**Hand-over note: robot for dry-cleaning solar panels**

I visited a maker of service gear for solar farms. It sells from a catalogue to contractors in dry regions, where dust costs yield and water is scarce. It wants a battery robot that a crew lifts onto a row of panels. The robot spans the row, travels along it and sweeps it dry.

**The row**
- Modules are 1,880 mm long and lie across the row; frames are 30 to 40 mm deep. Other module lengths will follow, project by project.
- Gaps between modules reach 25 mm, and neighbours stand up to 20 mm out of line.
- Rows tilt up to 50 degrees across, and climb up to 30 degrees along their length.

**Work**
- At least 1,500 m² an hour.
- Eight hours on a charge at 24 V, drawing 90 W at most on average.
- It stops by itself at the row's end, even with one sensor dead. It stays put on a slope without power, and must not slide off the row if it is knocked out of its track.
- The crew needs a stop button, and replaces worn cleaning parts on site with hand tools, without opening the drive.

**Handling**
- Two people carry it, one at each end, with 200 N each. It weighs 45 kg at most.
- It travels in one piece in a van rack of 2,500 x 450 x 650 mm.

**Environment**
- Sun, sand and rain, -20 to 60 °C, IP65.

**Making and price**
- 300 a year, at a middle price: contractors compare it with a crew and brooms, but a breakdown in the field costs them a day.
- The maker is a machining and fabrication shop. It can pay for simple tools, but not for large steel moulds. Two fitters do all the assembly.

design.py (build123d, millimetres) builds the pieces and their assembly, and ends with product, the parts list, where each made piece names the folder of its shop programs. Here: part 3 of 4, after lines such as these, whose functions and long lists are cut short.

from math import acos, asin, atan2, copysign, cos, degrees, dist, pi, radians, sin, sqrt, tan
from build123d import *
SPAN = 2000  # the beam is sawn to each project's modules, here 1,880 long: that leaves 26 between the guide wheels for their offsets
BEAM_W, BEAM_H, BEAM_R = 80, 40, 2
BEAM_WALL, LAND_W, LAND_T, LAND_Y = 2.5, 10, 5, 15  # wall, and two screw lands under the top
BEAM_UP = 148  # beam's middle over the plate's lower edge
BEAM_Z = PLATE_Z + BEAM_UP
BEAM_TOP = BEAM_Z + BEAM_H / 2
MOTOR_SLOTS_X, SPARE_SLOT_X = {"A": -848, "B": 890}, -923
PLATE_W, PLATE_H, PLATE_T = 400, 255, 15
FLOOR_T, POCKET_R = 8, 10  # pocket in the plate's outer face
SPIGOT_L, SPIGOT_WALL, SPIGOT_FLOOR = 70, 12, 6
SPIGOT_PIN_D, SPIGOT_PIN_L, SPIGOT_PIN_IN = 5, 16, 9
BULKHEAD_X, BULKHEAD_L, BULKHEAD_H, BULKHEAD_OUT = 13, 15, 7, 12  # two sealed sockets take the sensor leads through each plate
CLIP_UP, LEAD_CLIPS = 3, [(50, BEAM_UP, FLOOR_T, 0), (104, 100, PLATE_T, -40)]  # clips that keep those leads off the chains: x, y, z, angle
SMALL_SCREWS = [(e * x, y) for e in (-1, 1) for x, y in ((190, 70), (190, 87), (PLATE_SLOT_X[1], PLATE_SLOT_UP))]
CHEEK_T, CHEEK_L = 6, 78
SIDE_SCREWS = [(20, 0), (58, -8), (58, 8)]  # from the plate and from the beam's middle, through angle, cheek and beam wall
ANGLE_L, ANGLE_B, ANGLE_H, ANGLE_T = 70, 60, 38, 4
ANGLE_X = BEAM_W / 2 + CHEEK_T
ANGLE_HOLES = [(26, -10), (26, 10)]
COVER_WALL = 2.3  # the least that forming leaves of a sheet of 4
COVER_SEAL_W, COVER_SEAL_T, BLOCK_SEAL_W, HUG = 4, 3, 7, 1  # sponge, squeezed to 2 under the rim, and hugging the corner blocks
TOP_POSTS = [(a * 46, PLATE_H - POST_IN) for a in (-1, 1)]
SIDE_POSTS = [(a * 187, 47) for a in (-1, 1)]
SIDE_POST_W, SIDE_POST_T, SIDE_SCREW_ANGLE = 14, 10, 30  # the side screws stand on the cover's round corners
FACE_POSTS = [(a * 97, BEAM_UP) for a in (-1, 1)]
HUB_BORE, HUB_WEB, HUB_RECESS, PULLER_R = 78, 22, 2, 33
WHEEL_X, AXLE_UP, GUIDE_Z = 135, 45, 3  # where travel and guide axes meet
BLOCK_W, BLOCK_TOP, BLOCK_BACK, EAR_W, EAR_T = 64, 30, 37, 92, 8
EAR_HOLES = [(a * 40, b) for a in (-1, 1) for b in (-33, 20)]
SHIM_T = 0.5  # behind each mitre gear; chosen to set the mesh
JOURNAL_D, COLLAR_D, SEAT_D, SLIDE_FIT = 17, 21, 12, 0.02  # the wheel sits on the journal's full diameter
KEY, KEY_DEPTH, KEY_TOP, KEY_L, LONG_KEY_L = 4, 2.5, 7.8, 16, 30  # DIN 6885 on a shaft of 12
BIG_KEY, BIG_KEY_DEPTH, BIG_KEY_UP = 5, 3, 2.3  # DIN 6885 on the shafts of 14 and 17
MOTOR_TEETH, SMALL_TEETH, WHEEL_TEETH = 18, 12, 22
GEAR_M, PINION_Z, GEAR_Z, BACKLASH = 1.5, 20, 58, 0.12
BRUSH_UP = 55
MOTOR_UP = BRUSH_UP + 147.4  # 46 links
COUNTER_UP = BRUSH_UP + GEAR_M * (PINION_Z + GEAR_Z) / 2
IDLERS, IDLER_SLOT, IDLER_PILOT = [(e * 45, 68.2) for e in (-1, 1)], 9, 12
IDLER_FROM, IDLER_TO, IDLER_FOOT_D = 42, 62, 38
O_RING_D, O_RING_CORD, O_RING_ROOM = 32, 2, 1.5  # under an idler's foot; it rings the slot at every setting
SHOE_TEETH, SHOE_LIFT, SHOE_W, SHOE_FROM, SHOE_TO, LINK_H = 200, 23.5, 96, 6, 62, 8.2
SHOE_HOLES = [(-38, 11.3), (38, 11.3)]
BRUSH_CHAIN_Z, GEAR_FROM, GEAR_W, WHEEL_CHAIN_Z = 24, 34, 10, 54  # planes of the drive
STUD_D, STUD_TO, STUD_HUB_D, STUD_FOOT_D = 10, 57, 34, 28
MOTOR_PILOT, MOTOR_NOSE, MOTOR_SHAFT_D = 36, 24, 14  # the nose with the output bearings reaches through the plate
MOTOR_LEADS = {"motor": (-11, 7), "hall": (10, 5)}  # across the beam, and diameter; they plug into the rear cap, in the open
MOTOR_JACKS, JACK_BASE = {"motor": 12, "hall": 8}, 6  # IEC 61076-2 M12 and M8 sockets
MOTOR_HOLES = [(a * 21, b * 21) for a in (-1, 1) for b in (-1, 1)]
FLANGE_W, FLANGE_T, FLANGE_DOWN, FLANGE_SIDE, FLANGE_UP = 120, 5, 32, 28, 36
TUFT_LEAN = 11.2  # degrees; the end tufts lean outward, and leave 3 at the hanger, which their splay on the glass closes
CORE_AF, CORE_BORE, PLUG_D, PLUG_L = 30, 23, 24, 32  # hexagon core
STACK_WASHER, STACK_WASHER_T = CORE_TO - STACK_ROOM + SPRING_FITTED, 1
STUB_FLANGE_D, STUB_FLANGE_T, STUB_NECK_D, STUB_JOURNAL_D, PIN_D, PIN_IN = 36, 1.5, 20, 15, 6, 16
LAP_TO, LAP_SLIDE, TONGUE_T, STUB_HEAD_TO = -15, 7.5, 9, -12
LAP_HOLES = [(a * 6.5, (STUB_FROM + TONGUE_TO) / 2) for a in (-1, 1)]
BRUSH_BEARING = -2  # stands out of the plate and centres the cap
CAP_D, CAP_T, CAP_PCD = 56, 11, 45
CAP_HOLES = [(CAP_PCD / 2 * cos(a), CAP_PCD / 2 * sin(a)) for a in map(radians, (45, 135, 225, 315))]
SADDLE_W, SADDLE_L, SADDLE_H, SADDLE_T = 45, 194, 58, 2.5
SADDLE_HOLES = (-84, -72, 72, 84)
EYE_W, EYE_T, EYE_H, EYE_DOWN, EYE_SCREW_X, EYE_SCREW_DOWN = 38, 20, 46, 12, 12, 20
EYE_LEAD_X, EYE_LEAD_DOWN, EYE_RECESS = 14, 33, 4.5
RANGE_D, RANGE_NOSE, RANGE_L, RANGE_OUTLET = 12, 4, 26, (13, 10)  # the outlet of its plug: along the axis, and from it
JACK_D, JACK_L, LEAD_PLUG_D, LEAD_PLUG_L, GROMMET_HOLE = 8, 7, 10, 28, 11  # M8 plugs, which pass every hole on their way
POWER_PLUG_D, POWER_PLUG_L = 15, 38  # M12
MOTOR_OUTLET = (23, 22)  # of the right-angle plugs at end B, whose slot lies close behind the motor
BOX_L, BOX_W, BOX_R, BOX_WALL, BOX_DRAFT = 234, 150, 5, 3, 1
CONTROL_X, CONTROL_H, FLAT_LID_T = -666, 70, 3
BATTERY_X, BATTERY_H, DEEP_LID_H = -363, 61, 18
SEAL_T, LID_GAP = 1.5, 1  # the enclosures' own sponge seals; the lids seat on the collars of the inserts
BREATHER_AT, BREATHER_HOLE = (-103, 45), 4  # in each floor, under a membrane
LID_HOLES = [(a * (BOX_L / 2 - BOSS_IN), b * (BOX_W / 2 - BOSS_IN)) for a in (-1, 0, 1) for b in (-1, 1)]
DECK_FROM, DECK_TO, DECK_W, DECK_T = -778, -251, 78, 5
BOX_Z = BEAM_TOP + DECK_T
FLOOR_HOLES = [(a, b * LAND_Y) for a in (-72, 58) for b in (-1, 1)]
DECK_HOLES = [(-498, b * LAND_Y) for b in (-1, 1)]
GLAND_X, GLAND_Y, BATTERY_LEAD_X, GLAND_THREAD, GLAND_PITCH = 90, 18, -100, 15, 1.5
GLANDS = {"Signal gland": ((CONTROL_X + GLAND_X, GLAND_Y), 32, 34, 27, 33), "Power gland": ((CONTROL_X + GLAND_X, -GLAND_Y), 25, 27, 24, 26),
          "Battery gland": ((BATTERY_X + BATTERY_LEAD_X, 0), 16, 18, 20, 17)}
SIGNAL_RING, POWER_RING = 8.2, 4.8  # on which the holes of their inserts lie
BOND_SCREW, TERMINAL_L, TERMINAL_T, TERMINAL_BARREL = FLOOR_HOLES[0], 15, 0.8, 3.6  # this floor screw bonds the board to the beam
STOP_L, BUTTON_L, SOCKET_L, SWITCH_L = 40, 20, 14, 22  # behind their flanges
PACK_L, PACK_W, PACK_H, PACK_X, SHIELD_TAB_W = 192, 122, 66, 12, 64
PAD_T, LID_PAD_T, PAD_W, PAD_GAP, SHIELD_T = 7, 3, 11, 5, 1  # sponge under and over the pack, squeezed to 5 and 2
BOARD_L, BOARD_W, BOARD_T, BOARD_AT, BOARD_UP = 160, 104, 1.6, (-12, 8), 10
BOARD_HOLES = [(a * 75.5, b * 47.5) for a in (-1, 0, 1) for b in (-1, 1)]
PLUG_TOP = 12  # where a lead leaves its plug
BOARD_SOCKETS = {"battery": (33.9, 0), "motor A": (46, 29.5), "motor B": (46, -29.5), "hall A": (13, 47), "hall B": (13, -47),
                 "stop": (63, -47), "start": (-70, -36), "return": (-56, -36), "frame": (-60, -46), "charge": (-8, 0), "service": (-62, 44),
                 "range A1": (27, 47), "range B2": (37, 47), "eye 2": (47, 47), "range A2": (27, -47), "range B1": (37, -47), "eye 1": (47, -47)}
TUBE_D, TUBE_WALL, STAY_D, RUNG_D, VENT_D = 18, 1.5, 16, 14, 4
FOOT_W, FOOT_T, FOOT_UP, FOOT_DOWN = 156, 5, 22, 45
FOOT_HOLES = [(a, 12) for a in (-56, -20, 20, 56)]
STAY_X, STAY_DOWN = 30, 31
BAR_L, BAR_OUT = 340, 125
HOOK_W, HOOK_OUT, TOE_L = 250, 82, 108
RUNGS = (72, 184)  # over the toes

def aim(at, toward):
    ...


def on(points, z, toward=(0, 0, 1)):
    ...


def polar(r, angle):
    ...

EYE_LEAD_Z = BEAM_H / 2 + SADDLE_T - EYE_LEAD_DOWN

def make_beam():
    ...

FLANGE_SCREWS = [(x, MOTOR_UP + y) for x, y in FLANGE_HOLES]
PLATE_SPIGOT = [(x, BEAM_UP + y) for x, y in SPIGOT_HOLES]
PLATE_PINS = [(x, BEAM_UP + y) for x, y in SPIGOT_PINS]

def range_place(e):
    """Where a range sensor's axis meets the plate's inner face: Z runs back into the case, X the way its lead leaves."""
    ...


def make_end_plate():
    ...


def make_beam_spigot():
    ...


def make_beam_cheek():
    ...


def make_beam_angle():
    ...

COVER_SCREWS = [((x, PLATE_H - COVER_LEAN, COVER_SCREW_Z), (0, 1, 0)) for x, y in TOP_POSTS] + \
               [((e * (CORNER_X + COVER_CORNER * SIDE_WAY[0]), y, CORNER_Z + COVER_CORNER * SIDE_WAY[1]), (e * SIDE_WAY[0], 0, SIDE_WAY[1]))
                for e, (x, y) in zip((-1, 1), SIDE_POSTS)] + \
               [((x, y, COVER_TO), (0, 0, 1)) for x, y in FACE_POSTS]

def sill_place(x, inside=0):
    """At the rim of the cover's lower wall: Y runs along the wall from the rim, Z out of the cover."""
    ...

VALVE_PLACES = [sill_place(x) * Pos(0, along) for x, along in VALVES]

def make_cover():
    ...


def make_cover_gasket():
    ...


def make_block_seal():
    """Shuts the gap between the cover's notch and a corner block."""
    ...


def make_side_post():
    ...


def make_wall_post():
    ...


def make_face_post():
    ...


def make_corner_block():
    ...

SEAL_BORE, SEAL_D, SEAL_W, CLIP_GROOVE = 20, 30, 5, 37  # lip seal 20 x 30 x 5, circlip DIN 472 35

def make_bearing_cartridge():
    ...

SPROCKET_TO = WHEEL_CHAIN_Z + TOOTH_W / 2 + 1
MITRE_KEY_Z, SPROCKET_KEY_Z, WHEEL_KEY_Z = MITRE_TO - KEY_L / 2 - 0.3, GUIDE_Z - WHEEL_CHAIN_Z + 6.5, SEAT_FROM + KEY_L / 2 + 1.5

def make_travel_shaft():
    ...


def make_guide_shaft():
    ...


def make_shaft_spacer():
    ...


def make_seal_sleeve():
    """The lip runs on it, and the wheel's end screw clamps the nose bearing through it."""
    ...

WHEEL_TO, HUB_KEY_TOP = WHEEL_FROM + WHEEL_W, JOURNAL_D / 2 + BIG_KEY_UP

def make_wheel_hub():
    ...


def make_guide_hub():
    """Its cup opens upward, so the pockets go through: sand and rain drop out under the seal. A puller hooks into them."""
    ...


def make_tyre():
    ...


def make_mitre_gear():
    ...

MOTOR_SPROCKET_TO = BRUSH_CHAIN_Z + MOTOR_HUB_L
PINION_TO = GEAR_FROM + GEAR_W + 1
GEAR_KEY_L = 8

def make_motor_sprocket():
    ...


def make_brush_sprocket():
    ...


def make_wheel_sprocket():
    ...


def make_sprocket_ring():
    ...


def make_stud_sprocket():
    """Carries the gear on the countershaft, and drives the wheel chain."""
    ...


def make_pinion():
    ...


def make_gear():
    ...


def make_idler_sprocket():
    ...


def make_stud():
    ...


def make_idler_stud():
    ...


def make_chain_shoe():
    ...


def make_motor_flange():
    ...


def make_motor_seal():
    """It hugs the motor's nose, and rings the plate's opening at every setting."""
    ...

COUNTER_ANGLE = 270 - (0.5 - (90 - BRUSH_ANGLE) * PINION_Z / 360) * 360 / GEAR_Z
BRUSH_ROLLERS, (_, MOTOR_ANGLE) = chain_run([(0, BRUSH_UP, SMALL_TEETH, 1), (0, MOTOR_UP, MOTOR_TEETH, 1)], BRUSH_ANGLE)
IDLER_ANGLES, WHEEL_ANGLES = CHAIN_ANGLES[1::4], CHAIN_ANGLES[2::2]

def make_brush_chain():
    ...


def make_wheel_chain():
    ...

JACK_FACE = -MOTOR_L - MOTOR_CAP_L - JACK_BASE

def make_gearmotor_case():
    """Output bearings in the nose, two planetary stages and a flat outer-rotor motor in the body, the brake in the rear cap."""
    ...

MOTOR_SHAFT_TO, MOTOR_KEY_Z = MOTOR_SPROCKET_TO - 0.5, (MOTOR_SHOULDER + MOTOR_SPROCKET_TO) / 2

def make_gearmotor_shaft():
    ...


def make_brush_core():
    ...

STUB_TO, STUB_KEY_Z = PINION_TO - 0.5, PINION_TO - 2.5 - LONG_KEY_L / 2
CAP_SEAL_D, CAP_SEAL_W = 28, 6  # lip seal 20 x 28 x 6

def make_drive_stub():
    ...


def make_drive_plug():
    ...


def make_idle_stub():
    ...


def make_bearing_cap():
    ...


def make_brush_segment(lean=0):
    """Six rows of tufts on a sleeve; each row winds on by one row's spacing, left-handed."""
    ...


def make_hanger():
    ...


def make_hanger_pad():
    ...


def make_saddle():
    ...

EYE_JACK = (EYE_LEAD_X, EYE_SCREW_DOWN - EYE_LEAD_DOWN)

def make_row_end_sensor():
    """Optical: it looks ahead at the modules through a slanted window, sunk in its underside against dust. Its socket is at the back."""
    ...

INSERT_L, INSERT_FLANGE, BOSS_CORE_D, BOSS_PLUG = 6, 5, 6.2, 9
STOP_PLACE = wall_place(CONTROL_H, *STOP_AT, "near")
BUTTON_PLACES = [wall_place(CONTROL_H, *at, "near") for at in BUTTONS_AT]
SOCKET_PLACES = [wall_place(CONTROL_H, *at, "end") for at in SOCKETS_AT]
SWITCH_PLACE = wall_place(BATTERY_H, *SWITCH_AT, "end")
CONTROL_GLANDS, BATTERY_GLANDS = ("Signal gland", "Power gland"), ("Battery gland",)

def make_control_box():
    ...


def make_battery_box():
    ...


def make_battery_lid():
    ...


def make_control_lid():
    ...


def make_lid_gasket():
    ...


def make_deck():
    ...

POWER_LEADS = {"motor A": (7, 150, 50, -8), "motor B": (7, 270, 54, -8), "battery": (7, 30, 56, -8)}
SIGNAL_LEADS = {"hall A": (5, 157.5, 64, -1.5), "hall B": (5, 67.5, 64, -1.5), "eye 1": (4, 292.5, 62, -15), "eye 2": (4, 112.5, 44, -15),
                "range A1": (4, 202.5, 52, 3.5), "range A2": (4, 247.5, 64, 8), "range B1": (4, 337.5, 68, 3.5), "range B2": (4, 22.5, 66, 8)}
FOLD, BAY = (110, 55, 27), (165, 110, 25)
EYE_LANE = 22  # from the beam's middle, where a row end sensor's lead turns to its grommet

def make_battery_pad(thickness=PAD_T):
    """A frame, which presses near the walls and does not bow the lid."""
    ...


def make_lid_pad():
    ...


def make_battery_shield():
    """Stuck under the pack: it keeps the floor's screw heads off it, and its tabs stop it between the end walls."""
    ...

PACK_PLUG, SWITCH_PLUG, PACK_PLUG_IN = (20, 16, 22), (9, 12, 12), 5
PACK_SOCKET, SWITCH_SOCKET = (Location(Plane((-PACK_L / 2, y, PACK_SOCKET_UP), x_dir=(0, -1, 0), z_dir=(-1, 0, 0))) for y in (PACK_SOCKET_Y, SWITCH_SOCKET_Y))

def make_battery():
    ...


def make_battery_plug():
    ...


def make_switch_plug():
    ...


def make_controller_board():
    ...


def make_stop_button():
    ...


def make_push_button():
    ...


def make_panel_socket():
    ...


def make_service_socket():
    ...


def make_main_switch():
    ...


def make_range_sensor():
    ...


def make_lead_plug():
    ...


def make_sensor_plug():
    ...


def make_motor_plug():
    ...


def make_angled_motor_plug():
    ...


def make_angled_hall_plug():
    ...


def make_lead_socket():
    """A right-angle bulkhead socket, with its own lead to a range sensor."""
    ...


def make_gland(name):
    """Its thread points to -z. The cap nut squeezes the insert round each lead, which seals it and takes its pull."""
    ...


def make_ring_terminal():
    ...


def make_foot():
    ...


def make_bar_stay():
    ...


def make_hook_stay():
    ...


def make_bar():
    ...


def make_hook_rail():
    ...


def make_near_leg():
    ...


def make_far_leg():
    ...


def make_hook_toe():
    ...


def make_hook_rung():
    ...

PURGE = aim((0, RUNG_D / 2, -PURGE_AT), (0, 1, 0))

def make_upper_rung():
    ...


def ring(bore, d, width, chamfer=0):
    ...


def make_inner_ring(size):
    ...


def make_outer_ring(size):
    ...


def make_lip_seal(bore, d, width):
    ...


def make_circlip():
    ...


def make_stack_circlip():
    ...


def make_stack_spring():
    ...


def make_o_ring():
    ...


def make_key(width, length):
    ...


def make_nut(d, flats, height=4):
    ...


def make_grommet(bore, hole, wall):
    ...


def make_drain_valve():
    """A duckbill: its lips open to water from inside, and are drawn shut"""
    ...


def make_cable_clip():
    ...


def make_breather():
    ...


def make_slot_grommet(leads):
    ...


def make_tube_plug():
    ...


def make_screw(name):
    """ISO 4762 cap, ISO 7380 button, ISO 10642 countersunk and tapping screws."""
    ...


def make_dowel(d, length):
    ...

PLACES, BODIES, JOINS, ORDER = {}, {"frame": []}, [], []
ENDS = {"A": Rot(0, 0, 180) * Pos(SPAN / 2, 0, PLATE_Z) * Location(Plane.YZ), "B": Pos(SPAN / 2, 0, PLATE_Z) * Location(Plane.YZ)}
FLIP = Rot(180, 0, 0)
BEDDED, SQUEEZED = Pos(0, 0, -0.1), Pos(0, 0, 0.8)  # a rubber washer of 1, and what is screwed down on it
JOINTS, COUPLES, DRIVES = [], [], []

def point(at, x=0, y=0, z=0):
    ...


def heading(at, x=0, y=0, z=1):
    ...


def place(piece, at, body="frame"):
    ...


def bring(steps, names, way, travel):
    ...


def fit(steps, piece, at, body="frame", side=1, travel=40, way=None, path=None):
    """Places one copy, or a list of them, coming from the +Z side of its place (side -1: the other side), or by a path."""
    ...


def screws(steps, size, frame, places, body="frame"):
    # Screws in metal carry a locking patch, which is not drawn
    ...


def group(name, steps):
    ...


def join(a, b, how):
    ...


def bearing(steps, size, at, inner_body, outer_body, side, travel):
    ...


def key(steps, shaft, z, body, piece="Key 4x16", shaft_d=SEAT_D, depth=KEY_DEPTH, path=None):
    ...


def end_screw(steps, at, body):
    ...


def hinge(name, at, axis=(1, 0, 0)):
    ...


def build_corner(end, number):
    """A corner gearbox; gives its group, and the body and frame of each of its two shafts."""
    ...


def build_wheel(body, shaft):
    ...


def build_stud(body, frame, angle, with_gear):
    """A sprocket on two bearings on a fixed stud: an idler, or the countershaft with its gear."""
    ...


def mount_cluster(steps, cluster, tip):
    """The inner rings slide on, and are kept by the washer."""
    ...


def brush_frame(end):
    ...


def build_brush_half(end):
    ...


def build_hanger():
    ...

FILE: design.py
def build_motor(end, frame):
    steps, face = [], frame * Pos(0, 0, -FLANGE_T)
    fit(steps, "Motor flange", face)
    parts = [place("Gearmotor case", face), place("Gearmotor shaft", frame * Rot(0, 0, MOTOR_ANGLE), f"motor {end}")]
    bring(steps, parts, heading(frame, z=-1), 60)
    screws(steps, "Countersunk screw M5x12", frame, on(MOTOR_HOLES, 0))
    fit(steps, "Motor seal", frame, travel=50)
    key(steps, frame * Rot(0, 0, MOTOR_ANGLE), MOTOR_KEY_Z, f"motor {end}", "Key 5x16", MOTOR_SHAFT_D, BIG_KEY_DEPTH)
    hinge(f"motor {end}", frame)
    # 100 W at 3,000 rpm through 15:1 at 90%: brush 300 rpm, wheels 56 rpm, 17.7 m/min. The treads limit the pull, not the motors.
    # At 39.5 kg a climb of 30 degrees takes 218 N (weight 194, brush 15, rolling 9), or 2.5 N m at this shaft with the brush.
    # The travel wheels then carry 306 N: they need a friction of 0.71, and pass 275 N at their 0.9. At 0.6 they climb 25 degrees,
    # and all 30 on rows that tilt by 15 or more, where the driven guide wheels are pressed on too.
    # Without power each brake holds 0.3 N m at its motor, 4.5 at this shaft; that climb asks 1.4, with no help from the brush.
    DRIVES.append({"joint": f"motor {end}", "by": parts, "rated": 4.3, "peak": 10, "speed": 1200, "brake": True})
    return group(f"gearmotor {end}", steps)


def build_guard(end):
    """The welded bar of end A, or the welded hook of end B; all seams are TIG fillets."""
    steps, frame, name = [], ENDS[end], "Bar" if end == "A" else "Hook"
    foot = fit(steps, name + " foot", frame * Pos(0, 0, -FOOT_T))
    stays = fit(steps, name + " stay", [frame * Pos(x, -STAY_DOWN) for x in (-STAY_X, STAY_X)], travel=20)
    across = frame * Pos(0, -STAY_DOWN, BAR_OUT if end == "A" else HOOK_OUT) * Rot(0, 90, 0)
    rail = fit(steps, "Bar" if end == "A" else "Hook rail", across, way=heading(frame))
    seams = [(tube_, other) for tube_ in stays for other in (foot, rail)]
    if end == "B":
        heel = lambda y: Pos(SPAN / 2 + HOOK_OUT, y * HOOK_W / 2, TUBE_D / 2)
        far = fit(steps, "Far leg", heel(1), way=[0, 1, 0])
        lower, upper = (heel(0) * Pos(0, 0, z) * Rot(90, 0, 0) for z in RUNGS)
        rungs = [fit(steps, piece, at, way=[0, -1, 0]) for piece, at in (("Hook rung", lower), ("Upper rung", upper))]
        near = fit(steps, "Near leg", heel(-1), way=[0, -1, 0])
        toes = fit(steps, "Hook toe", [heel(1), heel(-1)], way=[-1, 0, 0])
        seams += [(leg, other) for leg, toe in zip((far, near), toes) for other in (rail, toe, *rungs)]
        for plug, toe in zip(fit(steps, "Tube plug", [heel(y) * aim((-TOE_L, 0, 0), (-1, 0, 0)) for y in (1, -1)]), toes):
            join(plug, toe, "press")
        screws(steps, "Tapping screw 4.2x9.5", upper, [PURGE])
    for pair in seams:
        join(*pair, "weld")
    return group(name.lower(), steps)


def bulkhead_place(e):
    return Pos(e * BULKHEAD_X, BEAM_UP, FLOOR_T) * Rot(0, 0, 90 - e * 90)

def build_carriage(end):
    c = ENDS[end]
    inward, outward = heading(c, z=-1), heading(c)
    brush_axis, motor_axis, counter_axis = c * Pos(0, BRUSH_UP), c * Pos(0, MOTOR_UP), c * Pos(0, COUNTER_UP)
    brush_shaft, motor_shaft = brush_frame(end), motor_axis * Rot(0, 0, MOTOR_ANGLE)
    brush, motor, counter = (f"{name} {end}" for name in ("brush", "motor", "countershaft"))
    idler_axes = {f"idler {end}{number}": c * Pos(*at) for number, at in enumerate(IDLERS, 1)}
    guard, gearmotor = build_guard(end), build_motor(end, motor_axis)
    corners = [build_corner(end, number) for number in (1, 2)]
    wheels = {body: build_wheel(body, shaft) for _, _, shafts in corners for body, shaft in shafts.items()}
    counter_group, drive_sprocket, gear = build_stud(counter, counter_axis, COUNTER_ANGLE, True)
    idlers = {body: build_stud(body, at, angle, False) for (body, at), angle in zip(idler_axes.items(), IDLER_ANGLES)}

    steps = []
    plate = fit(steps, "End plate", c)
    join(fit(steps, "Cover gasket", c * Pos(0, 0, PLATE_T)), plate, "glue")
    for e in (-1, 1):
        bulkhead, sensor = c * bulkhead_place(e), c * range_place(e)
        wall_fitting(steps, "Lead socket", 12, bulkhead, BULKHEAD_L + JACK_L, FLOOR_T)
        fit(steps, "Lead plug", bulkhead * SQUEEZED * Pos(0, 0, -BULKHEAD_L) * FLIP, travel=15)
        fit(steps, "Range sensor", sensor, travel=RANGE_L + 10)  # set in thread sealant
        fit(steps, "Sensor plug", sensor * Pos(0, 0, RANGE_L), travel=15)
    for pin in fit(steps, "Spigot dowel", [c * Pos(x, y, -SPIGOT_PIN_IN) for x, y in PLATE_PINS], side=-1, travel=15):
        join(pin, plate, "press")  # m6 in H7, drawn at its nominal size
    fit(steps, "Beam spigot", c * Pos(0, BEAM_UP), side=-1, travel=50)
    screws(steps, "Cap screw M6x20", c, on(PLATE_SPIGOT, FLOOR_T))
    screws(steps, "Button screw M4x8", c, on(SMALL_SCREWS, 0, (0, 0, -1)))
    for clip in fit(steps, "Cable clip", [c * Pos(e * x, y, z) * Rot(0, 0, e * turn) for e in (-1, 1) for x, y, z, turn in LEAD_CLIPS]):
        join(clip, plate, "glue")
    fit(steps, "Wall post", [c * Pos(x, y, PLATE_T) for x, y in TOP_POSTS])
    fit(steps, "Side post", [c * Pos(x, y, PLATE_T) * Rot(0, 0, turn) * Rot(90, 0, 0) * Pos(0, 0, -SIDE_POST_T / 2)
                             for (x, y), turn in zip(SIDE_POSTS, (180, 0))], way=outward)
    screws(steps, "Cap screw M5x25", c, on(TOP_POSTS + SIDE_POSTS, 0, (0, 0, -1)))
    bring(steps, gearmotor, inward, 90)
    fit(steps, "Washer M5", [c * at for at in on(FLANGE_SCREWS, -FLANGE_T, (0, 0, -1))], travel=10)
    screws(steps, "Cap screw M5x12", c, on(FLANGE_SCREWS, -FLANGE_T - 1, (0, 0, -1)))
    for corner, centre, _ in corners:
        bring(steps, corner, inward, 80)
        screws(steps, "Cap screw M6x20", centre, on(EAR_HOLES, -EAR_T, (0, 0, -1)))
    bring(steps, guard, [0, 0, -1], 80)
    screws(steps, "Cap screw M6x16", c, on(FOOT_HOLES, -FOOT_T, (0, 0, -1)))

    inner, outer = bearing(steps, "6002", brush_axis * Pos(0, 0, BRUSH_BEARING), brush, "frame", -1, 20)
    cap = fit(steps, "Bearing cap", brush_axis, side=-1, travel=20)
    seal = fit(steps, "Brush seal", brush_axis * Pos(0, 0, -CAP_T), side=-1, travel=20)
    screws(steps, "Cap screw M4x20", brush_axis, on(CAP_HOLES, -CAP_T, (0, 0, -1)))
    join(seal, cap, "press")
    join(inner, fit(steps, "Drive stub", brush_shaft, brush, -1, 65), "press")
    hinge(brush, brush_shaft)
    fit(steps, "Stud", counter_axis)
    fit(steps, "Heavy washer M6", counter_axis * FLIP, travel=10)
    screws(steps, "Cap screw M6x20", counter_axis * FLIP, [Pos(0, 0, 3)])
    for at in idler_axes.values():
        fit(steps, "O-ring", at * Pos(0, 0, FLOOR_T + O_RING_ROOM / 2), travel=15)
        fit(steps, "Idler stud", at)
        fit(steps, "Heavy washer M8", at * FLIP, travel=10)
        screws(steps, "Cap screw M8x20", at * FLIP, [Pos(0, 0, 4)])
    fit(steps, "Chain shoe", c * Pos(0, 0, PLATE_T))
    screws(steps, "Cap screw M5x60", c, on(SHOE_HOLES, SHOE_TO))

    key(steps, brush_shaft, STUB_KEY_Z, brush, "Key 4x30", path=[heading(brush_shaft, 3, 0, 0), heading(brush_shaft, 0, 0, 50)])
    brush_sprocket = fit(steps, "Brush sprocket", brush_shaft, brush, travel=60)
    mount_cluster(steps, counter_group, counter_axis * Pos(0, 0, STUD_TO))
    for body, at in idler_axes.items():
        mount_cluster(steps, idlers[body][0], at * Pos(0, 0, IDLER_TO))
    pinion = fit(steps, "Pinion", brush_shaft, brush)
    end_screw(steps, brush_shaft * Pos(0, 0, PINION_TO), brush)
    motor_sprocket = fit(steps, "Motor sprocket", motor_shaft * Pos(0, 0, MOTOR_SPROCKET_TO) * FLIP, motor, -1, 60)
    end_screw(steps, motor_shaft * Pos(0, 0, MOTOR_SPROCKET_TO), motor)
    brush_chain, wheel_chain = place("Brush chain", c * Pos(0, 0, BRUSH_CHAIN_Z)), place("Wheel chain", c * Pos(0, 0, WHEEL_CHAIN_Z))
    COUPLES.append({"follows": brush, "drive": motor, "ratio": MOTOR_TEETH / SMALL_TEETH, "between": [brush_sprocket, motor_sprocket], "belt": brush_chain})
    COUPLES.append({"follows": counter, "drive": brush, "ratio": -PINION_Z / GEAR_Z, "between": [gear, pinion]})
    for body, (_, sprocket, _) in idlers.items():  # the chain is not crossed: they turn the other way because they run on its outside
        COUPLES.append({"follows": body, "drive": counter, "between": [sprocket, drive_sprocket], "belt": wheel_chain, "crossed": True})
    for (_, centre, shafts), angle in zip(corners, WHEEL_ANGLES):
        travel = next(iter(shafts))
        fit(steps, "Sprocket ring", centre, travel)
        key(steps, shafts[travel], SPROCKET_KEY_Z, travel)
        sprocket = fit(steps, "Wheel sprocket", centre * Rot(0, 0, angle), travel)
        end_screw(steps, centre * Pos(0, 0, SPROCKET_TO), travel)
        COUPLES.append({"follows": travel, "drive": counter, "ratio": SMALL_TEETH / WHEEL_TEETH, "between": [sprocket, drive_sprocket], "belt": wheel_chain})
        for body, shaft in shafts.items():
            hub_face = shaft * Pos(0, 0, WHEEL_TO - HUB_RECESS)
            fit(steps, "Seal sleeve", shaft, body)
            key(steps, shaft, WHEEL_KEY_Z, body, "Key 5x16", JOURNAL_D, BIG_KEY_DEPTH)
            bring(steps, wheels[body], heading(shaft), 70)
            fit(steps, "Wheel washer", hub_face, body, travel=10)
            screws(steps, "Button screw M6x16", hub_face, [Pos(0, 0, 2)], body)
    steps += [{"put": [chain], "in_place": "wound"} for chain in (brush_chain, wheel_chain)]  # each is closed by a connecting link
    return group(f"carriage {end}", steps)


def build_cover(end):
    steps, c = [], ENDS[end]
    cover = fit(steps, "Cover", c)
    for seal in fit(steps, "Block seal", [c * sill_place(x, COVER_WALL) * Pos(0, 0, -COVER_SEAL_T) for x in (-WHEEL_X, WHEEL_X)], side=-1, travel=10):
        join(seal, cover, "glue")
    for valve in fit(steps, "Drain valve", [c * at for at in VALVE_PLACES], travel=10):
        join(valve, cover, "press")
    return group(f"cover {end}", steps)


def close_carriage(steps, end):
    """Ties a carriage to the beam, and shuts its cover."""
    c = ENDS[end]
    for side, turn in ((1, 0), (-1, 180)):
        flank, out = c * Pos(0, BEAM_UP) * Rot(0, 0, turn), heading(c, side, 0, 0)
        cheek = Plane((side * (BEAM_W + CHEEK_T) / 2 + CHEEK_T / 2, BEAM_UP, 0), x_dir=(0, 0, 1), z_dir=(-1, 0, 0))
        fit(steps, "Beam cheek", c * Location(cheek), path=[heading(c, 2 * side, 0, -10), heading(c, 60 * side, 0, 0)])
        fit(steps, "Beam angle", flank * Pos(ANGLE_X, 0), way=out, travel=70)
        screws(steps, "Cap screw M6x12", flank * Pos(ANGLE_X, 0), on(ANGLE_HOLES, -ANGLE_T, (0, 0, -1)))
        screws(steps, "Button screw M6x25", flank, [aim((ANGLE_X + ANGLE_T, y, -d), (1, 0, 0)) for d, y in SIDE_SCREWS])
    fit(steps, "Face post", [c * Pos(x, y, PLATE_T) for x, y in FACE_POSTS])
    screws(steps, "Cap screw M5x30", c, on(FACE_POSTS, -ANGLE_T, (0, 0, -1)))
    bring(steps, build_cover(end), heading(c), 80)
    for at, way in COVER_SCREWS:
        seat = c * aim(at, way) * Pos(0, 0, 0.1)  # forming leaves the wall a little over its least size
        fit(steps, "Sealing washer M4", seat * BEDDED, travel=8)
        screws(steps, "Button screw M4x10", seat, [SQUEEZED])


CONTROL, BATTERY = Pos(CONTROL_X, 0, BOX_Z), Pos(BATTERY_X, 0, BOX_Z)
BOARD, PACK = CONTROL * Pos(*BOARD_AT, BOARD_UP), BATTERY * Pos(PACK_X, 0, BOX_WALL + PAD_GAP + SHIELD_T)
EYES = [Location(Plane((0, side * SADDLE_L / 2, BEAM_TOP + SADDLE_T - EYE_SCREW_DOWN), x_dir=(-side, 0, 0), z_dir=(0, side, 0))) for side in (-1, 1)]


def slot_depth(end):
    """A motor's slot in the beam, as Z of its carriage."""
    return abs(MOTOR_SLOTS_X[end]) - SPAN / 2


def motor_jack(end, kind):
    """Where a plug meets its motor: Z runs toward the boxes, X down to the beam."""
    return ENDS[end] * Pos(MOTOR_LEADS[kind][0], MOTOR_UP, JACK_FACE - FLANGE_T) * FLIP * Rot(0, 0, 90)


def build_eye(number, eye):
    steps = []
    fit(steps, "Row end sensor", eye)
    fit(steps, "Lead plug", eye * Pos(*EYE_JACK) * FLIP, travel=15)
    return group(f"eye {number}", steps)


def gland_place(name):
    return Pos(*GLANDS[name][0], BOX_Z + BOX_WALL)


TERMINAL = CONTROL * Pos(*BOND_SCREW, BOX_WALL) * SQUEEZED * Rot(0, 0, -90)


def mount_box(steps, name, frame, glands, bonded=False):
    box = fit(steps, name, frame, travel=90)
    join(fit(steps, "Breather", frame * Pos(*BREATHER_AT, BOX_WALL), travel=10), box, "glue")
    fit(steps, "Sealing washer M5", [frame * at * BEDDED for at in on(FLOOR_HOLES, BOX_WALL)], travel=10)
    if bonded:
        fit(steps, "Ring terminal", TERMINAL, travel=10)
    screws(steps, "Button screw M5x16", frame * SQUEEZED, [Pos(*at, BOX_WALL + TERMINAL_T * (bonded and at == BOND_SCREW)) for at in FLOOR_HOLES])
    for gland in glands:
        fit(steps, f"Sealing washer M{GLANDS[gland][1]}", gland_place(gland) * BEDDED, travel=10)
        fit(steps, gland, gland_place(gland) * SQUEEZED, travel=GLAND_THREAD + 5)
    return box


def wall_fitting(steps, piece, d, at, length, wall=BOX_WALL):
    fit(steps, f"Sealing washer M{d}", at * BEDDED, travel=10)
    fit(steps, piece, at * SQUEEZED, travel=length + 5)
    fit(steps, f"Nut M{d}", at * Pos(0, 0, -wall - 4), path=[heading(at, z=wall - length), [0, 0, 60]])


def build_robot():
    carriages = {end: build_carriage(end) for end in ENDS}
    steps = []
    beam = fit(steps, "Beam", Pos(0, 0, BEAM_Z))
    plugs = [fit(steps, "Slot plug", Pos(SPARE_SLOT_X, 0, BEAM_TOP) * Rot(0, 0, 90), travel=10)]
    plugs += fit(steps, "Slot grommet", [c * Location(Plane((0, BEAM_UP + BEAM_H / 2, slot_depth(end)), x_dir=(1, 0, 0), z_dir=(0, 1, 0)))
                                         for end, c in ENDS.items()], travel=10)
    plugs += [fit(steps, "Grommet", aim((-side * EYE_LEAD_X, side * BEAM_W / 2, BEAM_Z + EYE_LEAD_Z), (0, side, 0)), travel=8) for side in (-1, 1)]
    for plug in plugs:
        join(plug, beam, "press")
    for end, c in ENDS.items():
        bring(steps, carriages[end], heading(c), SPIGOT_L + 40)
        close_carriage(steps, end)
        for kind in MOTOR_LEADS:
            fit(steps, f"{kind.title()} plug" if end == "A" else f"Angled {kind} plug", motor_jack(end, kind), travel=JACK_L + 5)
    fit(steps, "Saddle", Pos(0, 0, BEAM_TOP), travel=70)
    for number, eye in enumerate(EYES, 1):
        holes = [(-EYE_SCREW_X, 0), (EYE_SCREW_X, 0)]
        bring(steps, build_eye(number, eye), heading(eye), 40)
        fit(steps, "Lock nut M4", [eye * Pos(x, y, -SADDLE_T) * FLIP * Rot(0, 0, 30) for x, y in holes], path=[heading(eye, z=-35), [0, 0, -50]])
        screws(steps, "Button screw M4x25", eye, on(holes, EYE_T - EYE_RECESS))
    bring(steps, build_hanger(), [0, 0, -1], 80)
    screws(steps, "Button screw M5x12", Pos(0, 0, BEAM_TOP), on([(0, y) for y in SADDLE_HOLES], SADDLE_T))
    for end, c in ENDS.items():  # each half is lifted onto its lap, and slid into the hanger
        steps.append({"put": build_brush_half(end), "path": [heading(c, z=LAP_SLIDE - 0.3), [0, 0, -200]]})
        screws(steps, "Cap screw M6x20", brush_frame(end), [aim((TONGUE_T, y, z), (1, 0, 0)) for y, z in LAP_HOLES], f"brush {end}")

    fit(steps, "Deck", Pos(0, 0, BEAM_TOP))
    screws(steps, "Cap screw M5x12", Pos(0, 0, BOX_Z), on(DECK_HOLES, 0))
    battery_box = mount_box(steps, "Battery box", BATTERY, BATTERY_GLANDS)
    wall_fitting(steps, "Main switch", 12, BATTERY * SWITCH_PLACE, SWITCH_L)
    mount_box(steps, "Control box", CONTROL, CONTROL_GLANDS, bonded=True)
    fit(steps, "Controller board", BOARD, travel=80)
    screws(steps, "Tapping screw 2.9x8", BOARD, on(BOARD_HOLES, BOARD_T))
    wall_fitting(steps, "Stop button", 22, CONTROL * STOP_PLACE, STOP_L)
    for at in BUTTON_PLACES:
        wall_fitting(steps, "Push button", 19, CONTROL * at, BUTTON_L)
    for piece, at in zip(("Panel socket", "Service socket"), SOCKET_PLACES):
        wall_fitting(steps, piece, 20, CONTROL * at, SOCKET_L)
    fit(steps, "Control gasket", CONTROL * Pos(0, 0, CONTROL_H))
    fit(steps, "Control lid", CONTROL * Pos(0, 0, CONTROL_H + LID_GAP))
    screws(steps, "Countersunk screw M3x10", CONTROL, on(LID_HOLES, CONTROL_H + LID_GAP + FLAT_LID_T))
    pack_floor = BATTERY * Pos(PACK_X, 0, BOX_WALL)
    pads = [fit(steps, "Battery pad", pack_floor, travel=80)]
    shield = fit(steps, "Battery shield", pack_floor * Pos(0, 0, PAD_GAP), travel=80)
    pack = fit(steps, "Battery", PACK, travel=80)
    pads.append(fit(steps, "Lid pad", PACK * Pos(0, 0, PACK_H)))
    for pair in ((pads[0], battery_box), (shield, pack), (pads[1], pack)):  # self-adhesive
        join(*pair, "glue")
    for piece, at in (("Battery plug", PACK_SOCKET), ("Switch plug", SWITCH_SOCKET)):
        join(fit(steps, piece, PACK * at, path=[[-PACK_PLUG_IN - 0.5, 0, 0], [0, 0, 50]]), pack, "press")
    fit(steps, "Battery gasket", BATTERY * Pos(0, 0, BATTERY_H))
    fit(steps, "Battery lid", BATTERY * Pos(0, 0, BATTERY_H + LID_GAP))
    screws(steps, "Cap screw M3x10", BATTERY, on(LID_HOLES, BATTERY_H + LID_GAP + BOX_WALL))
    ORDER.extend(steps)


def copies(piece, shape):
    return [at * shape for at in PLACES[piece]]


def thread(d, pitch, start, end, male=False):
    return {"male": male, "d": d, "pitch": pitch, "from": list(start), "to": list(end)}


def lead(d, *stations, finish="black rubber"):
    """A cable through stations (frame, point, direction)."""
    return {"d": d, "finish": finish, "through": [["frame", point(at, *p), heading(at, *way)] for at, p, way in stations]}


def bent_lead(d, *corners, finish="black rubber"):
    """A cable that runs straight from corner to corner, and rounds each on a little over three diameters."""
    corners = [Vector(*p) for p in corners]
    ways = [(b - a).normalized() for a, b in zip(corners, corners[1:])]
    stations = [(corners[0], ways[0])]
    for corner, before, after in zip(corners[1:], ways, ways[1:]):
        reach = (3 * d + 1) * tan(radians(before.get_angle(after)) / 2)
        stations += [(corner - before * reach, before), (corner + after * reach, after)]
    stations = [a for a, b in zip(stations, stations[1:] + [(corners[-1],)]) if (b[0] - a[0]).length > 0.5] + [(corners[-1], ways[-1])]
    return lead(d, *[(Location(), tuple(p), tuple(way)) for p, way in stations], finish=finish)


def from_board(name):
    """A lead's diameter, its height in the beam, and its corners from the board's socket through its gland into the beam."""
    gland, ring_r, leads = ("Power gland", POWER_RING, POWER_LEADS) if name in POWER_LEADS else ("Signal gland", SIGNAL_RING, SIGNAL_LEADS)
    d, angle, arch, level = leads[name]
    x, y, _ = point(gland_place(gland), *polar(ring_r, radians(angle)))
    start = point(BOARD, *BOARD_SOCKETS[name], PLUG_TOP)
    return d, BEAM_Z + level, [start, (*start[:2], BOX_Z + arch), (x, y, BOX_Z + arch), (x, y, BEAM_Z + level)]


def carriage_leads(end):
    c, along, cables, up = ENDS[end], 1 if end == "B" else -1, [], BEAM_UP - BEAM_Z
    before_slot = lambda back, y, z: (MOTOR_SLOTS_X[end] - along * back, y, z)
    for kind, (x, _) in MOTOR_LEADS.items():
        d, z, corners = from_board(f"{kind} {end}")
        first, last, y = BAY[0], BAY[1], copysign(BAY[2], corners[-1][1])
        corners += [before_slot(back, side * y, z) for back, side in ((first, 1), (first, -1), (last, -1), (last, 1))] + [before_slot(0, along * x, z)]
        jack = motor_jack(end, kind)
        if end == "A":
            corners += [point(c, x, MOTOR_UP, slot_depth(end)), point(jack, z=POWER_PLUG_L if kind == "motor" else LEAD_PLUG_L)]
        else:
            corners.append(point(jack, MOTOR_OUTLET[1], 0, MOTOR_OUTLET[0]))
        cables.append(bent_lead(d, *corners))
    for number, e in ((1, -1), (2, 1)):
        bulkhead, sensor = c * bulkhead_place(e) * SQUEEZED, c * range_place(e) * Pos(0, 0, RANGE_L)
        d, z, corners = from_board(f"range {end}{number}")
        first, last, y = FOLD[0], FOLD[1], along * e * FOLD[2]
        corners.append((corners[-1][0] + along * (170 if end == "B" else 50), corners[-1][1], z))
        corners += [before_slot(back, side * y, z) for back, side in ((first + 20, -1), (last, -1), (last, 0), (first, 0), (first, 1), (last, 1))]
        corners += [point(c, e * 20, up + z, -SPIGOT_L - 30), point(bulkhead, z=-SPIGOT_L + 10), point(bulkhead, z=-BULKHEAD_L - LEAD_PLUG_L)]
        cables.append(bent_lead(d, *corners))
        clips = [(c * Pos(e * x, y, z0 + CLIP_UP) * Rot(0, 0, e * turn), (e * step, 0, 0), (e, 0, 0)) for x, y, z0, turn in LEAD_CLIPS for step in (-4, 4)]
        cables.append(lead(d, (bulkhead, (BULKHEAD_OUT, 0, BULKHEAD_H / 2), (1, 0, 0)), *clips[:2], (c, (e * 80, 127, 17.5), (e * 0.5, -0.85, 0.1)), *clips[2:],
                           (c, (e * 135, 89, 20), (e, 0, 0)), (c, (e * 160, 89, 21), (e, 0, 0)), (c, (e * 174, 75, 21), (0, -1, 0)),
                           (c, (e * 174, 62, 21), (0, -1, 0)), (sensor, (RANGE_OUTLET[1], 0, RANGE_OUTLET[0]), (-1, 0, 0))))
    return cables


def harness():
    cables = carriage_leads("A") + carriage_leads("B")
    for number, side in ((1, -1), (2, 1)):
        d, z, corners = from_board(f"eye {number}")
        x, y, hole = -side * EYE_LEAD_X, side * EYE_LANE, BEAM_Z + EYE_LEAD_Z
        lane = [(x - 60, y, z), (x, y, hole)] if side > 0 else [(x, corners[-1][1], z), (x, y, z), (x, y - 10, hole)]  # the first dips under motor B's lead
        cables.append(bent_lead(d, *corners, *lane, (x, side * (SADDLE_L / 2 - LEAD_PLUG_L), hole)))
    d, z, corners = from_board("battery")
    outlet = point(PACK * PACK_SOCKET, -PACK_PLUG[0] / 2, 0, PACK_X - PACK_L / 2 - BATTERY_LEAD_X)
    cables.append(bent_lead(d, *corners, (outlet[0], 0, z), (outlet[0], 0, outlet[2]), outlet, finish="red rubber"))
    back = lambda at, length, x=0: point(at * SQUEEZED, x, 0, -length)
    switch, outlet = BATTERY * SWITCH_PLACE, point(PACK * SWITCH_SOCKET, 0, -SWITCH_PLUG[1] / 2, SWITCH_PLUG[2] / 2)
    bend = back(switch, SWITCH_L + 8.6)
    cables.append(bent_lead(2.5, back(switch, SWITCH_L), bend, (*bend[:2], BOX_Z + 18), (*outlet[:2], BOX_Z + 18), outlet))

    def to_socket(name, d, *corners):
        plug = point(BOARD, *BOARD_SOCKETS[name], PLUG_TOP)
        cables.append(bent_lead(d, *corners, (*plug[:2], corners[-1][2]), plug))

    stop, (start, home), (charge, service) = CONTROL * STOP_PLACE, (CONTROL * at for at in BUTTON_PLACES), (CONTROL * at for at in SOCKET_PLACES)
    to_socket("stop", 3, back(stop, STOP_L, -6), back(stop, STOP_L + 11, -6), back(stop, STOP_L + 11, -24))
    to_socket("start", 3, back(start, BUTTON_L))
    to_socket("return", 3, back(home, BUTTON_L), back(home, BUTTON_L + 20))
    to_socket("charge", 4, back(charge, SOCKET_L), back(charge, SOCKET_L + 15), point(CONTROL, -55, -8, 42))
    to_socket("service", 3, back(service, SOCKET_L), back(service, SOCKET_L + 15))
    edge = BOND_SCREW[1] - BOARD_AT[1] + BOARD_W / 2 + 9
    to_socket("frame", 2, *[point(TERMINAL, x, 0, z) for x, z in ((TERMINAL_L, TERMINAL_BARREL / 2), (edge, TERMINAL_BARREL / 2), (edge, 26))])
    return cables


if __name__ == "__main__":
    build_robot()
    assembly = Compound(children=[
        *copies("Beam", make_beam()),  # Beam
        *copies("End plate", make_end_plate()),  # End plate
        *copies("Beam spigot", make_beam_spigot()),  # Beam spigot
        *copies("Beam cheek", make_beam_cheek()),  # Beam cheek
        *copies("Beam angle", make_beam_angle()),  # Beam angle
        *copies("Cover", make_cover()),  # Cover
        *copies("Cover gasket", make_cover_gasket()),  # Cover gasket
        *copies("Block seal", make_block_seal()),  # Block seal
        *copies("Wall post", make_wall_post()),  # Wall post
        *copies("Side post", make_side_post()),  # Side post
        *copies("Face post", make_face_post()),  # Face post
        *copies("Corner block", make_corner_block()),  # Corner block
        *copies("Bearing cartridge", make_bearing_cartridge()),  # Bearing cartridge
        *copies("Travel shaft", make_travel_shaft()),  # Travel shaft
        *copies("Guide shaft", make_guide_shaft()),  # Guide shaft
        *copies("Shaft spacer", make_shaft_spacer()),  # Shaft spacer
        *copies("Seal sleeve", make_seal_sleeve()),  # Seal sleeve
        *copies("Sprocket ring", make_sprocket_ring()),  # Sprocket ring
        *copies("Wheel hub", make_wheel_hub()),  # Wheel hub
        *copies("Guide hub", make_guide_hub()),  # Guide hub
        *copies("Tyre", make_tyre()),  # Tyre
        *copies("Motor sprocket", make_motor_sprocket()),  # Motor sprocket
        *copies("Brush sprocket", make_brush_sprocket()),  # Brush sprocket
        *copies("Wheel sprocket", make_wheel_sprocket()),  # Wheel sprocket
        *copies("Stud sprocket", make_stud_sprocket()),  # Stud sprocket
        *copies("Idler sprocket", make_idler_sprocket()),  # Idler sprocket
        *copies("Pinion", make_pinion()),  # Pinion
        *copies("Gear", make_gear()),  # Gear
        *copies("Stud", make_stud()),  # Stud
        *copies("Idler stud", make_idler_stud()),  # Idler stud
        *copies("Chain shoe", make_chain_shoe()),  # Chain shoe
        *copies("Motor flange", make_motor_flange()),  # Motor flange
        *copies("Motor seal", make_motor_seal()),  # Motor seal
        *copies("Brush core", make_brush_core()),  # Brush core
        *copies("Drive stub", make_drive_stub()),  # Drive stub
        *copies("Drive plug", make_drive_plug()),  # Drive plug
        *copies("Idle stub", make_idle_stub()),  # Idle stub
        *copies("Bearing cap", make_bearing_cap()),  # Bearing cap
        *copies("Hanger", make_hanger()),  # Hanger
        *copies("Hanger pad", make_hanger_pad()),  # Hanger pad
        *copies("Saddle", make_saddle()),  # Saddle
        *copies("Deck", make_deck()),  # Deck
        *copies("Control box", make_control_box()),  # Control box
        *copies("Control lid", make_control_lid()),  # Control lid
        *copies("Battery box", make_battery_box()),  # Battery box
        *copies("Battery lid", make_battery_lid()),  # Battery lid
        *copies("Control gasket", make_lid_gasket()),  # Control gasket
        *copies("Battery gasket", make_lid_gasket()),  # Battery gasket
        *copies("Battery pad", make_battery_pad()),  # Battery pad
        *copies("Lid pad", make_lid_pad()),  # Lid pad
        *copies("Battery shield", make_battery_shield()),  # Battery shield
        *copies("Controller board", make_controller_board()),  # Controller board
        *copies("Bar foot", make_foot()),  # Bar foot
        *copies("Hook foot", make_foot()),  # Hook foot
        *copies("Bar stay", make_bar_stay()),  # Bar stay
        *copies("Bar", make_bar()),  # Bar
        *copies("Hook stay", make_hook_stay()),  # Hook stay
        *copies("Hook rail", make_hook_rail()),  # Hook rail
        *copies("Near leg", make_near_leg()),  # Near leg
        *copies("Far leg", make_far_leg()),  # Far leg
        *copies("Hook rung", make_hook_rung()),  # Hook rung
        *copies("Upper rung", make_upper_rung()),  # Upper rung
        *copies("Hook toe", make_hook_toe()),  # Hook toe
        *copies("Gearmotor case", make_gearmotor_case()),  # Gearmotor case
        *copies("Gearmotor shaft", make_gearmotor_shaft()),  # Gearmotor shaft
        *copies("Brush chain", make_brush_chain()),  # Brush chain
        *copies("Wheel chain", make_wheel_chain()),  # Wheel chain
        *copies("Mitre gear", make_mitre_gear()),  # Mitre gear
        *copies("Brush segment", make_brush_segment()),  # Brush segment
        *copies("Inner brush segment", make_brush_segment(TUFT_LEAN)),  # Inner brush segment
        *copies("Outer brush segment", make_brush_segment(TUFT_LEAN)),  # Outer brush segment
        *copies("Stack spring", make_stack_spring()),  # Stack spring
        *copies("Stack washer", ring(CORE_AF, 42, STACK_WASHER_T)),  # Stack washer
        *copies("Stack circlip", make_stack_circlip()),  # Stack circlip
        *copies("Battery", make_battery()),  # Battery
        *copies("Battery plug", make_battery_plug()),  # Battery plug
        *copies("Switch plug", make_switch_plug()),  # Switch plug
        *copies("Stop button", make_stop_button()),  # Stop button
        *copies("Push button", make_push_button()),  # Push button
        *copies("Panel socket", make_panel_socket()),  # Panel socket
        *copies("Service socket", make_service_socket()),  # Service socket
        *copies("Main switch", make_main_switch()),  # Main switch
        *copies("Range sensor", make_range_sensor()),  # Range sensor
        *copies("Row end sensor", make_row_end_sensor()),  # Row end sensor
        *copies("Sensor plug", make_sensor_plug()),  # Sensor plug
        *copies("Lead plug", make_lead_plug()),  # Lead plug
        *copies("Lead socket", make_lead_socket()),  # Lead socket
        *copies("Motor plug", make_motor_plug()),  # Motor plug
        *copies("Hall plug", make_lead_plug()),  # Hall plug
        *copies("Angled motor plug", make_angled_motor_plug()),  # Angled motor plug
        *copies("Angled hall plug", make_angled_hall_plug()),  # Angled hall plug
        *copies("Signal gland", make_gland("Signal gland")),  # Signal gland
        *copies("Power gland", make_gland("Power gland")),  # Power gland
        *copies("Battery gland", make_gland("Battery gland")),  # Battery gland
        *copies("Ring terminal", make_ring_terminal()),  # Ring terminal

        *copies("Nut M12", make_nut(12, 17)),  # Nut M12
        *copies("Nut M19", make_nut(19, 22)),  # Nut M19
        *copies("Nut M20", make_nut(20, 24)),  # Nut M20
        *copies("Nut M22", make_nut(22, 26)),  # Nut M22
        *copies("Bearing 6003 inner ring", make_inner_ring("6003")),  # Bearing 6003 inner ring
        *copies("Bearing 6003 outer ring", make_outer_ring("6003")),  # Bearing 6003 outer ring
        *copies("Bearing 6002 inner ring", make_inner_ring("6002")),  # Bearing 6002 inner ring
        *copies("Bearing 6002 outer ring", make_outer_ring("6002")),  # Bearing 6002 outer ring
        *copies("Bearing 6001 inner ring", make_inner_ring("6001")),  # Bearing 6001 inner ring
        *copies("Bearing 6001 outer ring", make_outer_ring("6001")),  # Bearing 6001 outer ring
        *copies("Bearing 6901 inner ring", make_inner_ring("6901")),  # Bearing 6901 inner ring
        *copies("Bearing 6901 outer ring", make_outer_ring("6901")),  # Bearing 6901 outer ring
        *copies("Bearing 6900 inner ring", make_inner_ring("6900")),  # Bearing 6900 inner ring
        *copies("Bearing 6900 outer ring", make_outer_ring("6900")),  # Bearing 6900 outer ring
        *copies("Wheel seal", make_lip_seal(SEAL_BORE, SEAL_D, SEAL_W)),  # Wheel seal
        *copies("Brush seal", make_lip_seal(STUB_NECK_D, CAP_SEAL_D, CAP_SEAL_W)),  # Brush seal
        *copies("O-ring", make_o_ring()),  # O-ring
        *copies("Circlip", make_circlip()),  # Circlip
        *copies("Key 4x8", make_key(KEY, GEAR_KEY_L)),  # Key 4x8
        *copies("Key 4x16", make_key(KEY, KEY_L)),  # Key 4x16
        *copies("Key 4x30", make_key(KEY, LONG_KEY_L)),  # Key 4x30
        *copies("Key 5x16", make_key(BIG_KEY, KEY_L)),  # Key 5x16
        *copies("Dowel pin", make_dowel(PIN_D, CORE_AF - 2)),  # Dowel pin
        *copies("Spigot dowel", make_dowel(SPIGOT_PIN_D, SPIGOT_PIN_L)),  # Spigot dowel
        *copies("Mitre shim", ring(SEAT_D, 18, SHIM_T)),  # Mitre shim
        *copies("End washer", ring(5.5, 18, 2)),  # End washer
        *copies("Wheel washer", ring(6.6, 22, 2)),  # Wheel washer
        *copies("Sealing washer M4", ring(4, 8, 1)),  # Sealing washer M4
        *copies("Sealing washer M5", ring(5, 10, 1)),  # Sealing washer M5
        *copies("Sealing washer M12", ring(12, 18, 1)),  # Sealing washer M12
        *copies("Sealing washer M16", ring(16, 20, 1)),  # Sealing washer M16
        *copies("Sealing washer M19", ring(19, 25, 1)),  # Sealing washer M19
        *copies("Sealing washer M20", ring(20, 26, 1)),  # Sealing washer M20
        *copies("Sealing washer M22", ring(22, 29, 1)),  # Sealing washer M22
        *copies("Sealing washer M25", ring(25, 29, 1)),  # Sealing washer M25
        *copies("Sealing washer M32", ring(32, 36, 1)),  # Sealing washer M32
        *copies("Heavy washer M6", ring(6.4, 17, 3)),  # Heavy washer M6
        *copies("Heavy washer M8", ring(8.4, 21, 4)),  # Heavy washer M8
        *copies("Lock nut M4", make_nut(4, 7, 5)),  # Lock nut M4
        *copies("Washer M5", ring(5.3, 10, 1)),  # Washer M5
        *copies("Washer M6", ring(6.4, 12, 1.6)),  # Washer M6
        *copies("Breather", make_breather()),  # Breather
        *copies("Cable clip", make_cable_clip()),  # Cable clip
        *copies("Drain valve", make_drain_valve()),  # Drain valve
        *copies("Grommet", make_grommet(4, GROMMET_HOLE, BEAM_WALL)),  # Grommet
        *copies("Slot grommet", make_slot_grommet(MOTOR_LEADS.values())),  # Slot grommet
        *copies("Slot plug", make_slot_grommet([])),  # Slot plug
        *copies("Tube plug", make_tube_plug()),  # Tube plug
        *copies("Button screw M4x8", make_screw("ISO7380 M4x8")),  # Button screw M4x8
        *copies("Button screw M4x10", make_screw("ISO7380 M4x10")),  # Button screw M4x10
        *copies("Button screw M4x25", make_screw("ISO7380 M4x25")),  # Button screw M4x25
        *copies("Button screw M5x12", make_screw("ISO7380 M5x12")),  # Button screw M5x12
        *copies("Button screw M5x16", make_screw("ISO7380 M5x16")),  # Button screw M5x16
        *copies("Button screw M6x12", make_screw("ISO7380 M6x12")),  # Button screw M6x12
        *copies("Button screw M6x16", make_screw("ISO7380 M6x16")),  # Button screw M6x16
        *copies("Button screw M6x25", make_screw("ISO7380 M6x25")),  # Button screw M6x25
        *copies("Cap screw M3x10", make_screw("ISO4762 M3x10")),  # Cap screw M3x10
        *copies("Cap screw M4x12", make_screw("ISO4762 M4x12")),  # Cap screw M4x12
        *copies("Cap screw M4x20", make_screw("ISO4762 M4x20")),  # Cap screw M4x20
        *copies("Cap screw M5x12", make_screw("ISO4762 M5x12")),  # Cap screw M5x12
        *copies("Cap screw M5x25", make_screw("ISO4762 M5x25")),  # Cap screw M5x25
        *copies("Cap screw M5x30", make_screw("ISO4762 M5x30")),  # Cap screw M5x30
        *copies("Cap screw M5x60", make_screw("ISO4762 M5x60")),  # Cap screw M5x60
        *copies("Cap screw M6x12", make_screw("ISO4762 M6x12")),  # Cap screw M6x12
        *copies("Cap screw M6x16", make_screw("ISO4762 M6x16")),  # Cap screw M6x16
        *copies("Cap screw M6x20", make_screw("ISO4762 M6x20")),  # Cap screw M6x20
        *copies("Cap screw M8x20", make_screw("ISO4762 M8x20")),  # Cap screw M8x20
        *copies("Countersunk screw M3x10", make_screw("ISO10642 M3x10")),  # Countersunk screw M3x10
        *copies("Countersunk screw M5x12", make_screw("ISO10642 M5x12")),  # Countersunk screw M5x12
        *copies("Tapping screw 2.9x8", make_screw("TAPPING 2.9x8")),  # Tapping screw 2.9x8
        *copies("Tapping screw 4.2x9.5", make_screw("TAPPING 4.2x9.5")),  # Tapping screw 4.2x9.5
    ])

    GEARMOTOR = "flat outer-rotor brushless planetary gear motor 24 V 100 W 15:1 with open-collector Hall sensors, spring-applied brake 24 V 6 W that holds at 12 V, M12 and M8 sockets, IP65"
    JACK = thread(JACK_D, 1, (0, 0, 0), (0, 0, JACK_L))
    POWER_JACK = thread(MOTOR_JACKS["motor"], 1, (0, 0, 0), (0, 0, JACK_L))
    gland_thread = lambda name: [thread(GLANDS[name][1], GLAND_PITCH, (0, 0, 0), (0, 0, -GLAND_THREAD), male=True)]
    lid_threads = lambda height: [thread(3, 0.5, (x, y, height + LID_GAP), (x, y, height - INSERT_L)) for x, y in LID_HOLES]
    product = {
        "name": "Solar panel cleaning robot",
        "yearly": 300,
        "pieces": {
            "Beam": {"folder": "beam", "material": "aluminium 6063-T6", "finish": "#cfd0cc paint"},
            "End plate": {"folder": "end_plate", "material": "aluminium 6061-T6", "finish": "aluminium"},
            "Beam spigot": {"folder": "beam_spigot", "material": "aluminium 6063-T6", "finish": "aluminium"},
            "Beam cheek": {"folder": "beam_cheek", "material": "aluminium 5052-H32", "finish": "aluminium"},
            "Beam angle": {"folder": "beam_angle", "material": "aluminium 6063-T6", "finish": "aluminium"},
            "Cover": {"folder": "cover", "material": "ASA", "finish": "white plastic"},
            "Cover gasket": {"folder": "cover_gasket", "material": "foam", "finish": "grey rubber"},
            "Block seal": {"folder": "block_seal", "material": "foam", "finish": "grey rubber"},
            "Wall post": {"folder": "wall_post", "material": "aluminium 6061-T6", "finish": "aluminium"},
            "Side post": {"folder": "side_post", "material": "aluminium 5052-H32", "finish": "aluminium"},
            "Face post": {"folder": "face_post", "material": "aluminium 6061-T6", "finish": "aluminium"},
            "Corner block": {"folder": "corner_block", "material": "aluminium 6061-T6", "finish": "aluminium"},
            "Bearing cartridge": {"folder": "bearing_cartridge", "material": "aluminium 6061-T6", "finish": "aluminium"},
            "Travel shaft": {"folder": "travel_shaft", "material": "stainless steel 420", "finish": "stainless steel"},
            "Guide shaft": {"folder": "guide_shaft", "material": "stainless steel 420", "finish": "stainless steel"},
            "Shaft spacer": {"folder": "shaft_spacer", "material": "aluminium 6061-T6", "finish": "aluminium"},
            "Seal sleeve": {"folder": "seal_sleeve", "material": "stainless steel 303", "finish": "stainless steel"},
            "Sprocket ring": {"folder": "sprocket_ring", "material": "aluminium 6061-T6", "finish": "aluminium"},
            "Wheel hub": {"folder": "wheel_hub", "material": "aluminium 6061-T6", "finish": "aluminium"},
            "Guide hub": {"folder": "guide_hub", "material": "aluminium 6061-T6", "finish": "aluminium"},
            "Tyre": {"folder": "tyre", "material": "rubber EPDM", "finish": "black rubber"},
            "Motor sprocket": {"folder": "motor_sprocket", "material": "steel C45", "finish": "blackened steel"},
            "Brush sprocket": {"folder": "brush_sprocket", "material": "steel C45", "finish": "blackened steel"},
            "Wheel sprocket": {"folder": "wheel_sprocket", "material": "steel C45", "finish": "blackened steel"},
            "Stud sprocket": {"folder": "stud_sprocket", "material": "steel C45", "finish": "blackened steel"},
            "Idler sprocket": {"folder": "idler_sprocket", "material": "steel C45", "finish": "blackened steel"},
            "Pinion": {"folder": "pinion", "material": "steel C45", "finish": "blackened steel"},
            "Gear": {"folder": "gear", "material": "steel C45", "finish": "blackened steel"},
            "Stud": {"folder": "stud", "material": "steel C45", "finish": "blackened steel"},
            "Idler stud": {"folder": "idler_stud", "material": "stainless steel 303", "finish": "stainless steel"},
            "Chain shoe": {"folder": "chain_shoe", "material": "acetal (POM)", "finish": "black plastic"},
            "Motor flange": {"folder": "motor_flange", "material": "aluminium 5052-H32", "finish": "black paint"},
            "Motor seal": {"folder": "motor_seal", "material": "foam", "finish": "black rubber"},
            "Brush core": {"folder": "brush_core", "material": "aluminium 6063-T6", "finish": "aluminium"},
            "Drive stub": {"folder": "drive_stub", "material": "stainless steel 303", "finish": "stainless steel"},
            "Drive plug": {"folder": "drive_plug", "material": "aluminium 6061-T6", "finish": "aluminium"},
            "Idle stub": {"folder": "idle_stub", "material": "aluminium 6061-T6", "finish": "aluminium"},
            "Bearing cap": {"folder": "bearing_cap", "material": "aluminium 6061-T6", "finish": "aluminium"},
            "Hanger": {"folder": "hanger", "material": "aluminium 6061-T6", "finish": "dark grey paint"},
            "Hanger pad": {"folder": "hanger_pad", "material": "rubber EPDM", "finish": "black rubber"},
            "Saddle": {"folder": "saddle", "material": "stainless steel 304", "finish": "stainless steel"},
            "Deck": {"folder": "deck", "material": "aluminium 5052-H32", "finish": "aluminium",
                     "threads": [thread(d, GLAND_PITCH, (*at, DECK_T), (*at, 0)) for at, d, *_ in GLANDS.values()]},
            "Battery pad": {"folder": "battery_pad", "material": "foam", "finish": "black rubber"},
            "Lid pad": {"folder": "lid_pad", "material": "foam", "finish": "black rubber"},
            "Battery shield": {"folder": "battery_shield", "material": "PC", "finish": "black plastic"},
            "Controller board": {"folder": "controller_board", "material": "FR4", "finish": "green"},
            "Bar foot": {"folder": "bar_foot", "material": "stainless steel 304", "finish": "#e6e3d3 paint"},
            "Hook foot": {"folder": "hook_foot", "material": "stainless steel 304", "finish": "stainless steel"},
            "Bar stay": {"folder": "bar_stay", "material": "stainless steel 304", "finish": "#e6e3d3 paint"},
            "Bar": {"folder": "bar", "material": "stainless steel 304", "finish": "#e6e3d3 paint"},
            "Hook stay": {"folder": "hook_stay", "material": "stainless steel 304", "finish": "stainless steel"},
            "Hook rail": {"folder": "hook_rail", "material": "stainless steel 304", "finish": "stainless steel"},
            "Near leg": {"folder": "near_leg", "material": "stainless steel 304", "finish": "stainless steel"},
            "Far leg": {"folder": "far_leg", "material": "stainless steel 304", "finish": "stainless steel"},
            "Hook rung": {"folder": "hook_rung", "material": "stainless steel 304", "finish": "stainless steel"},
            "Upper rung": {"folder": "upper_rung", "material": "stainless steel 304", "finish": "stainless steel"},
            "Hook toe": {"folder": "hook_toe", "material": "stainless steel 304", "finish": "stainless steel"},
            # Both boxes are catalogue enclosures, each sold with its lid and seal; their supplier mills the holes.
            "Control box": {"bought": "ASA enclosure 234x150x70 with board bosses and M3 inserts, IP65", "finish": "#c6c6c6 plastic", "material": "ASA", "threads": lid_threads(CONTROL_H)},
            "Control lid": {"bought": "flat ASA enclosure lid 234x150", "finish": "#c6c6c6 plastic", "material": "ASA"},
            "Control gasket": {"bought": "enclosure lid seal 234x150, grey sponge", "finish": "#c6c6c6 plastic", "material": "foam"},
            "Battery box": {"bought": "ASA enclosure 234x150x61 with M3 inserts, IP65", "finish": "#c6c6c6 plastic", "material": "ASA", "threads": lid_threads(BATTERY_H)},
            "Battery lid": {"bought": "deep ASA enclosure lid 234x150x18", "finish": "#c6c6c6 plastic", "material": "ASA"},
            "Battery gasket": {"bought": "enclosure lid seal 234x150, black sponge", "finish": "dark grey rubber", "material": "foam"},
            "Gearmotor case": {"bought": GEARMOTOR, "finish": "black paint", "material": "aluminium", "grams": 1100,
                               "threads": [thread(5, 0.8, (x, y, 0), (x, y, -10)) for x, y in MOTOR_HOLES] +
                                          [thread(MOTOR_JACKS[kind], 1, (x, 0, JACK_FACE), (x, 0, JACK_FACE - JACK_L), male=True) for kind, (x, _) in MOTOR_LEADS.items()]},
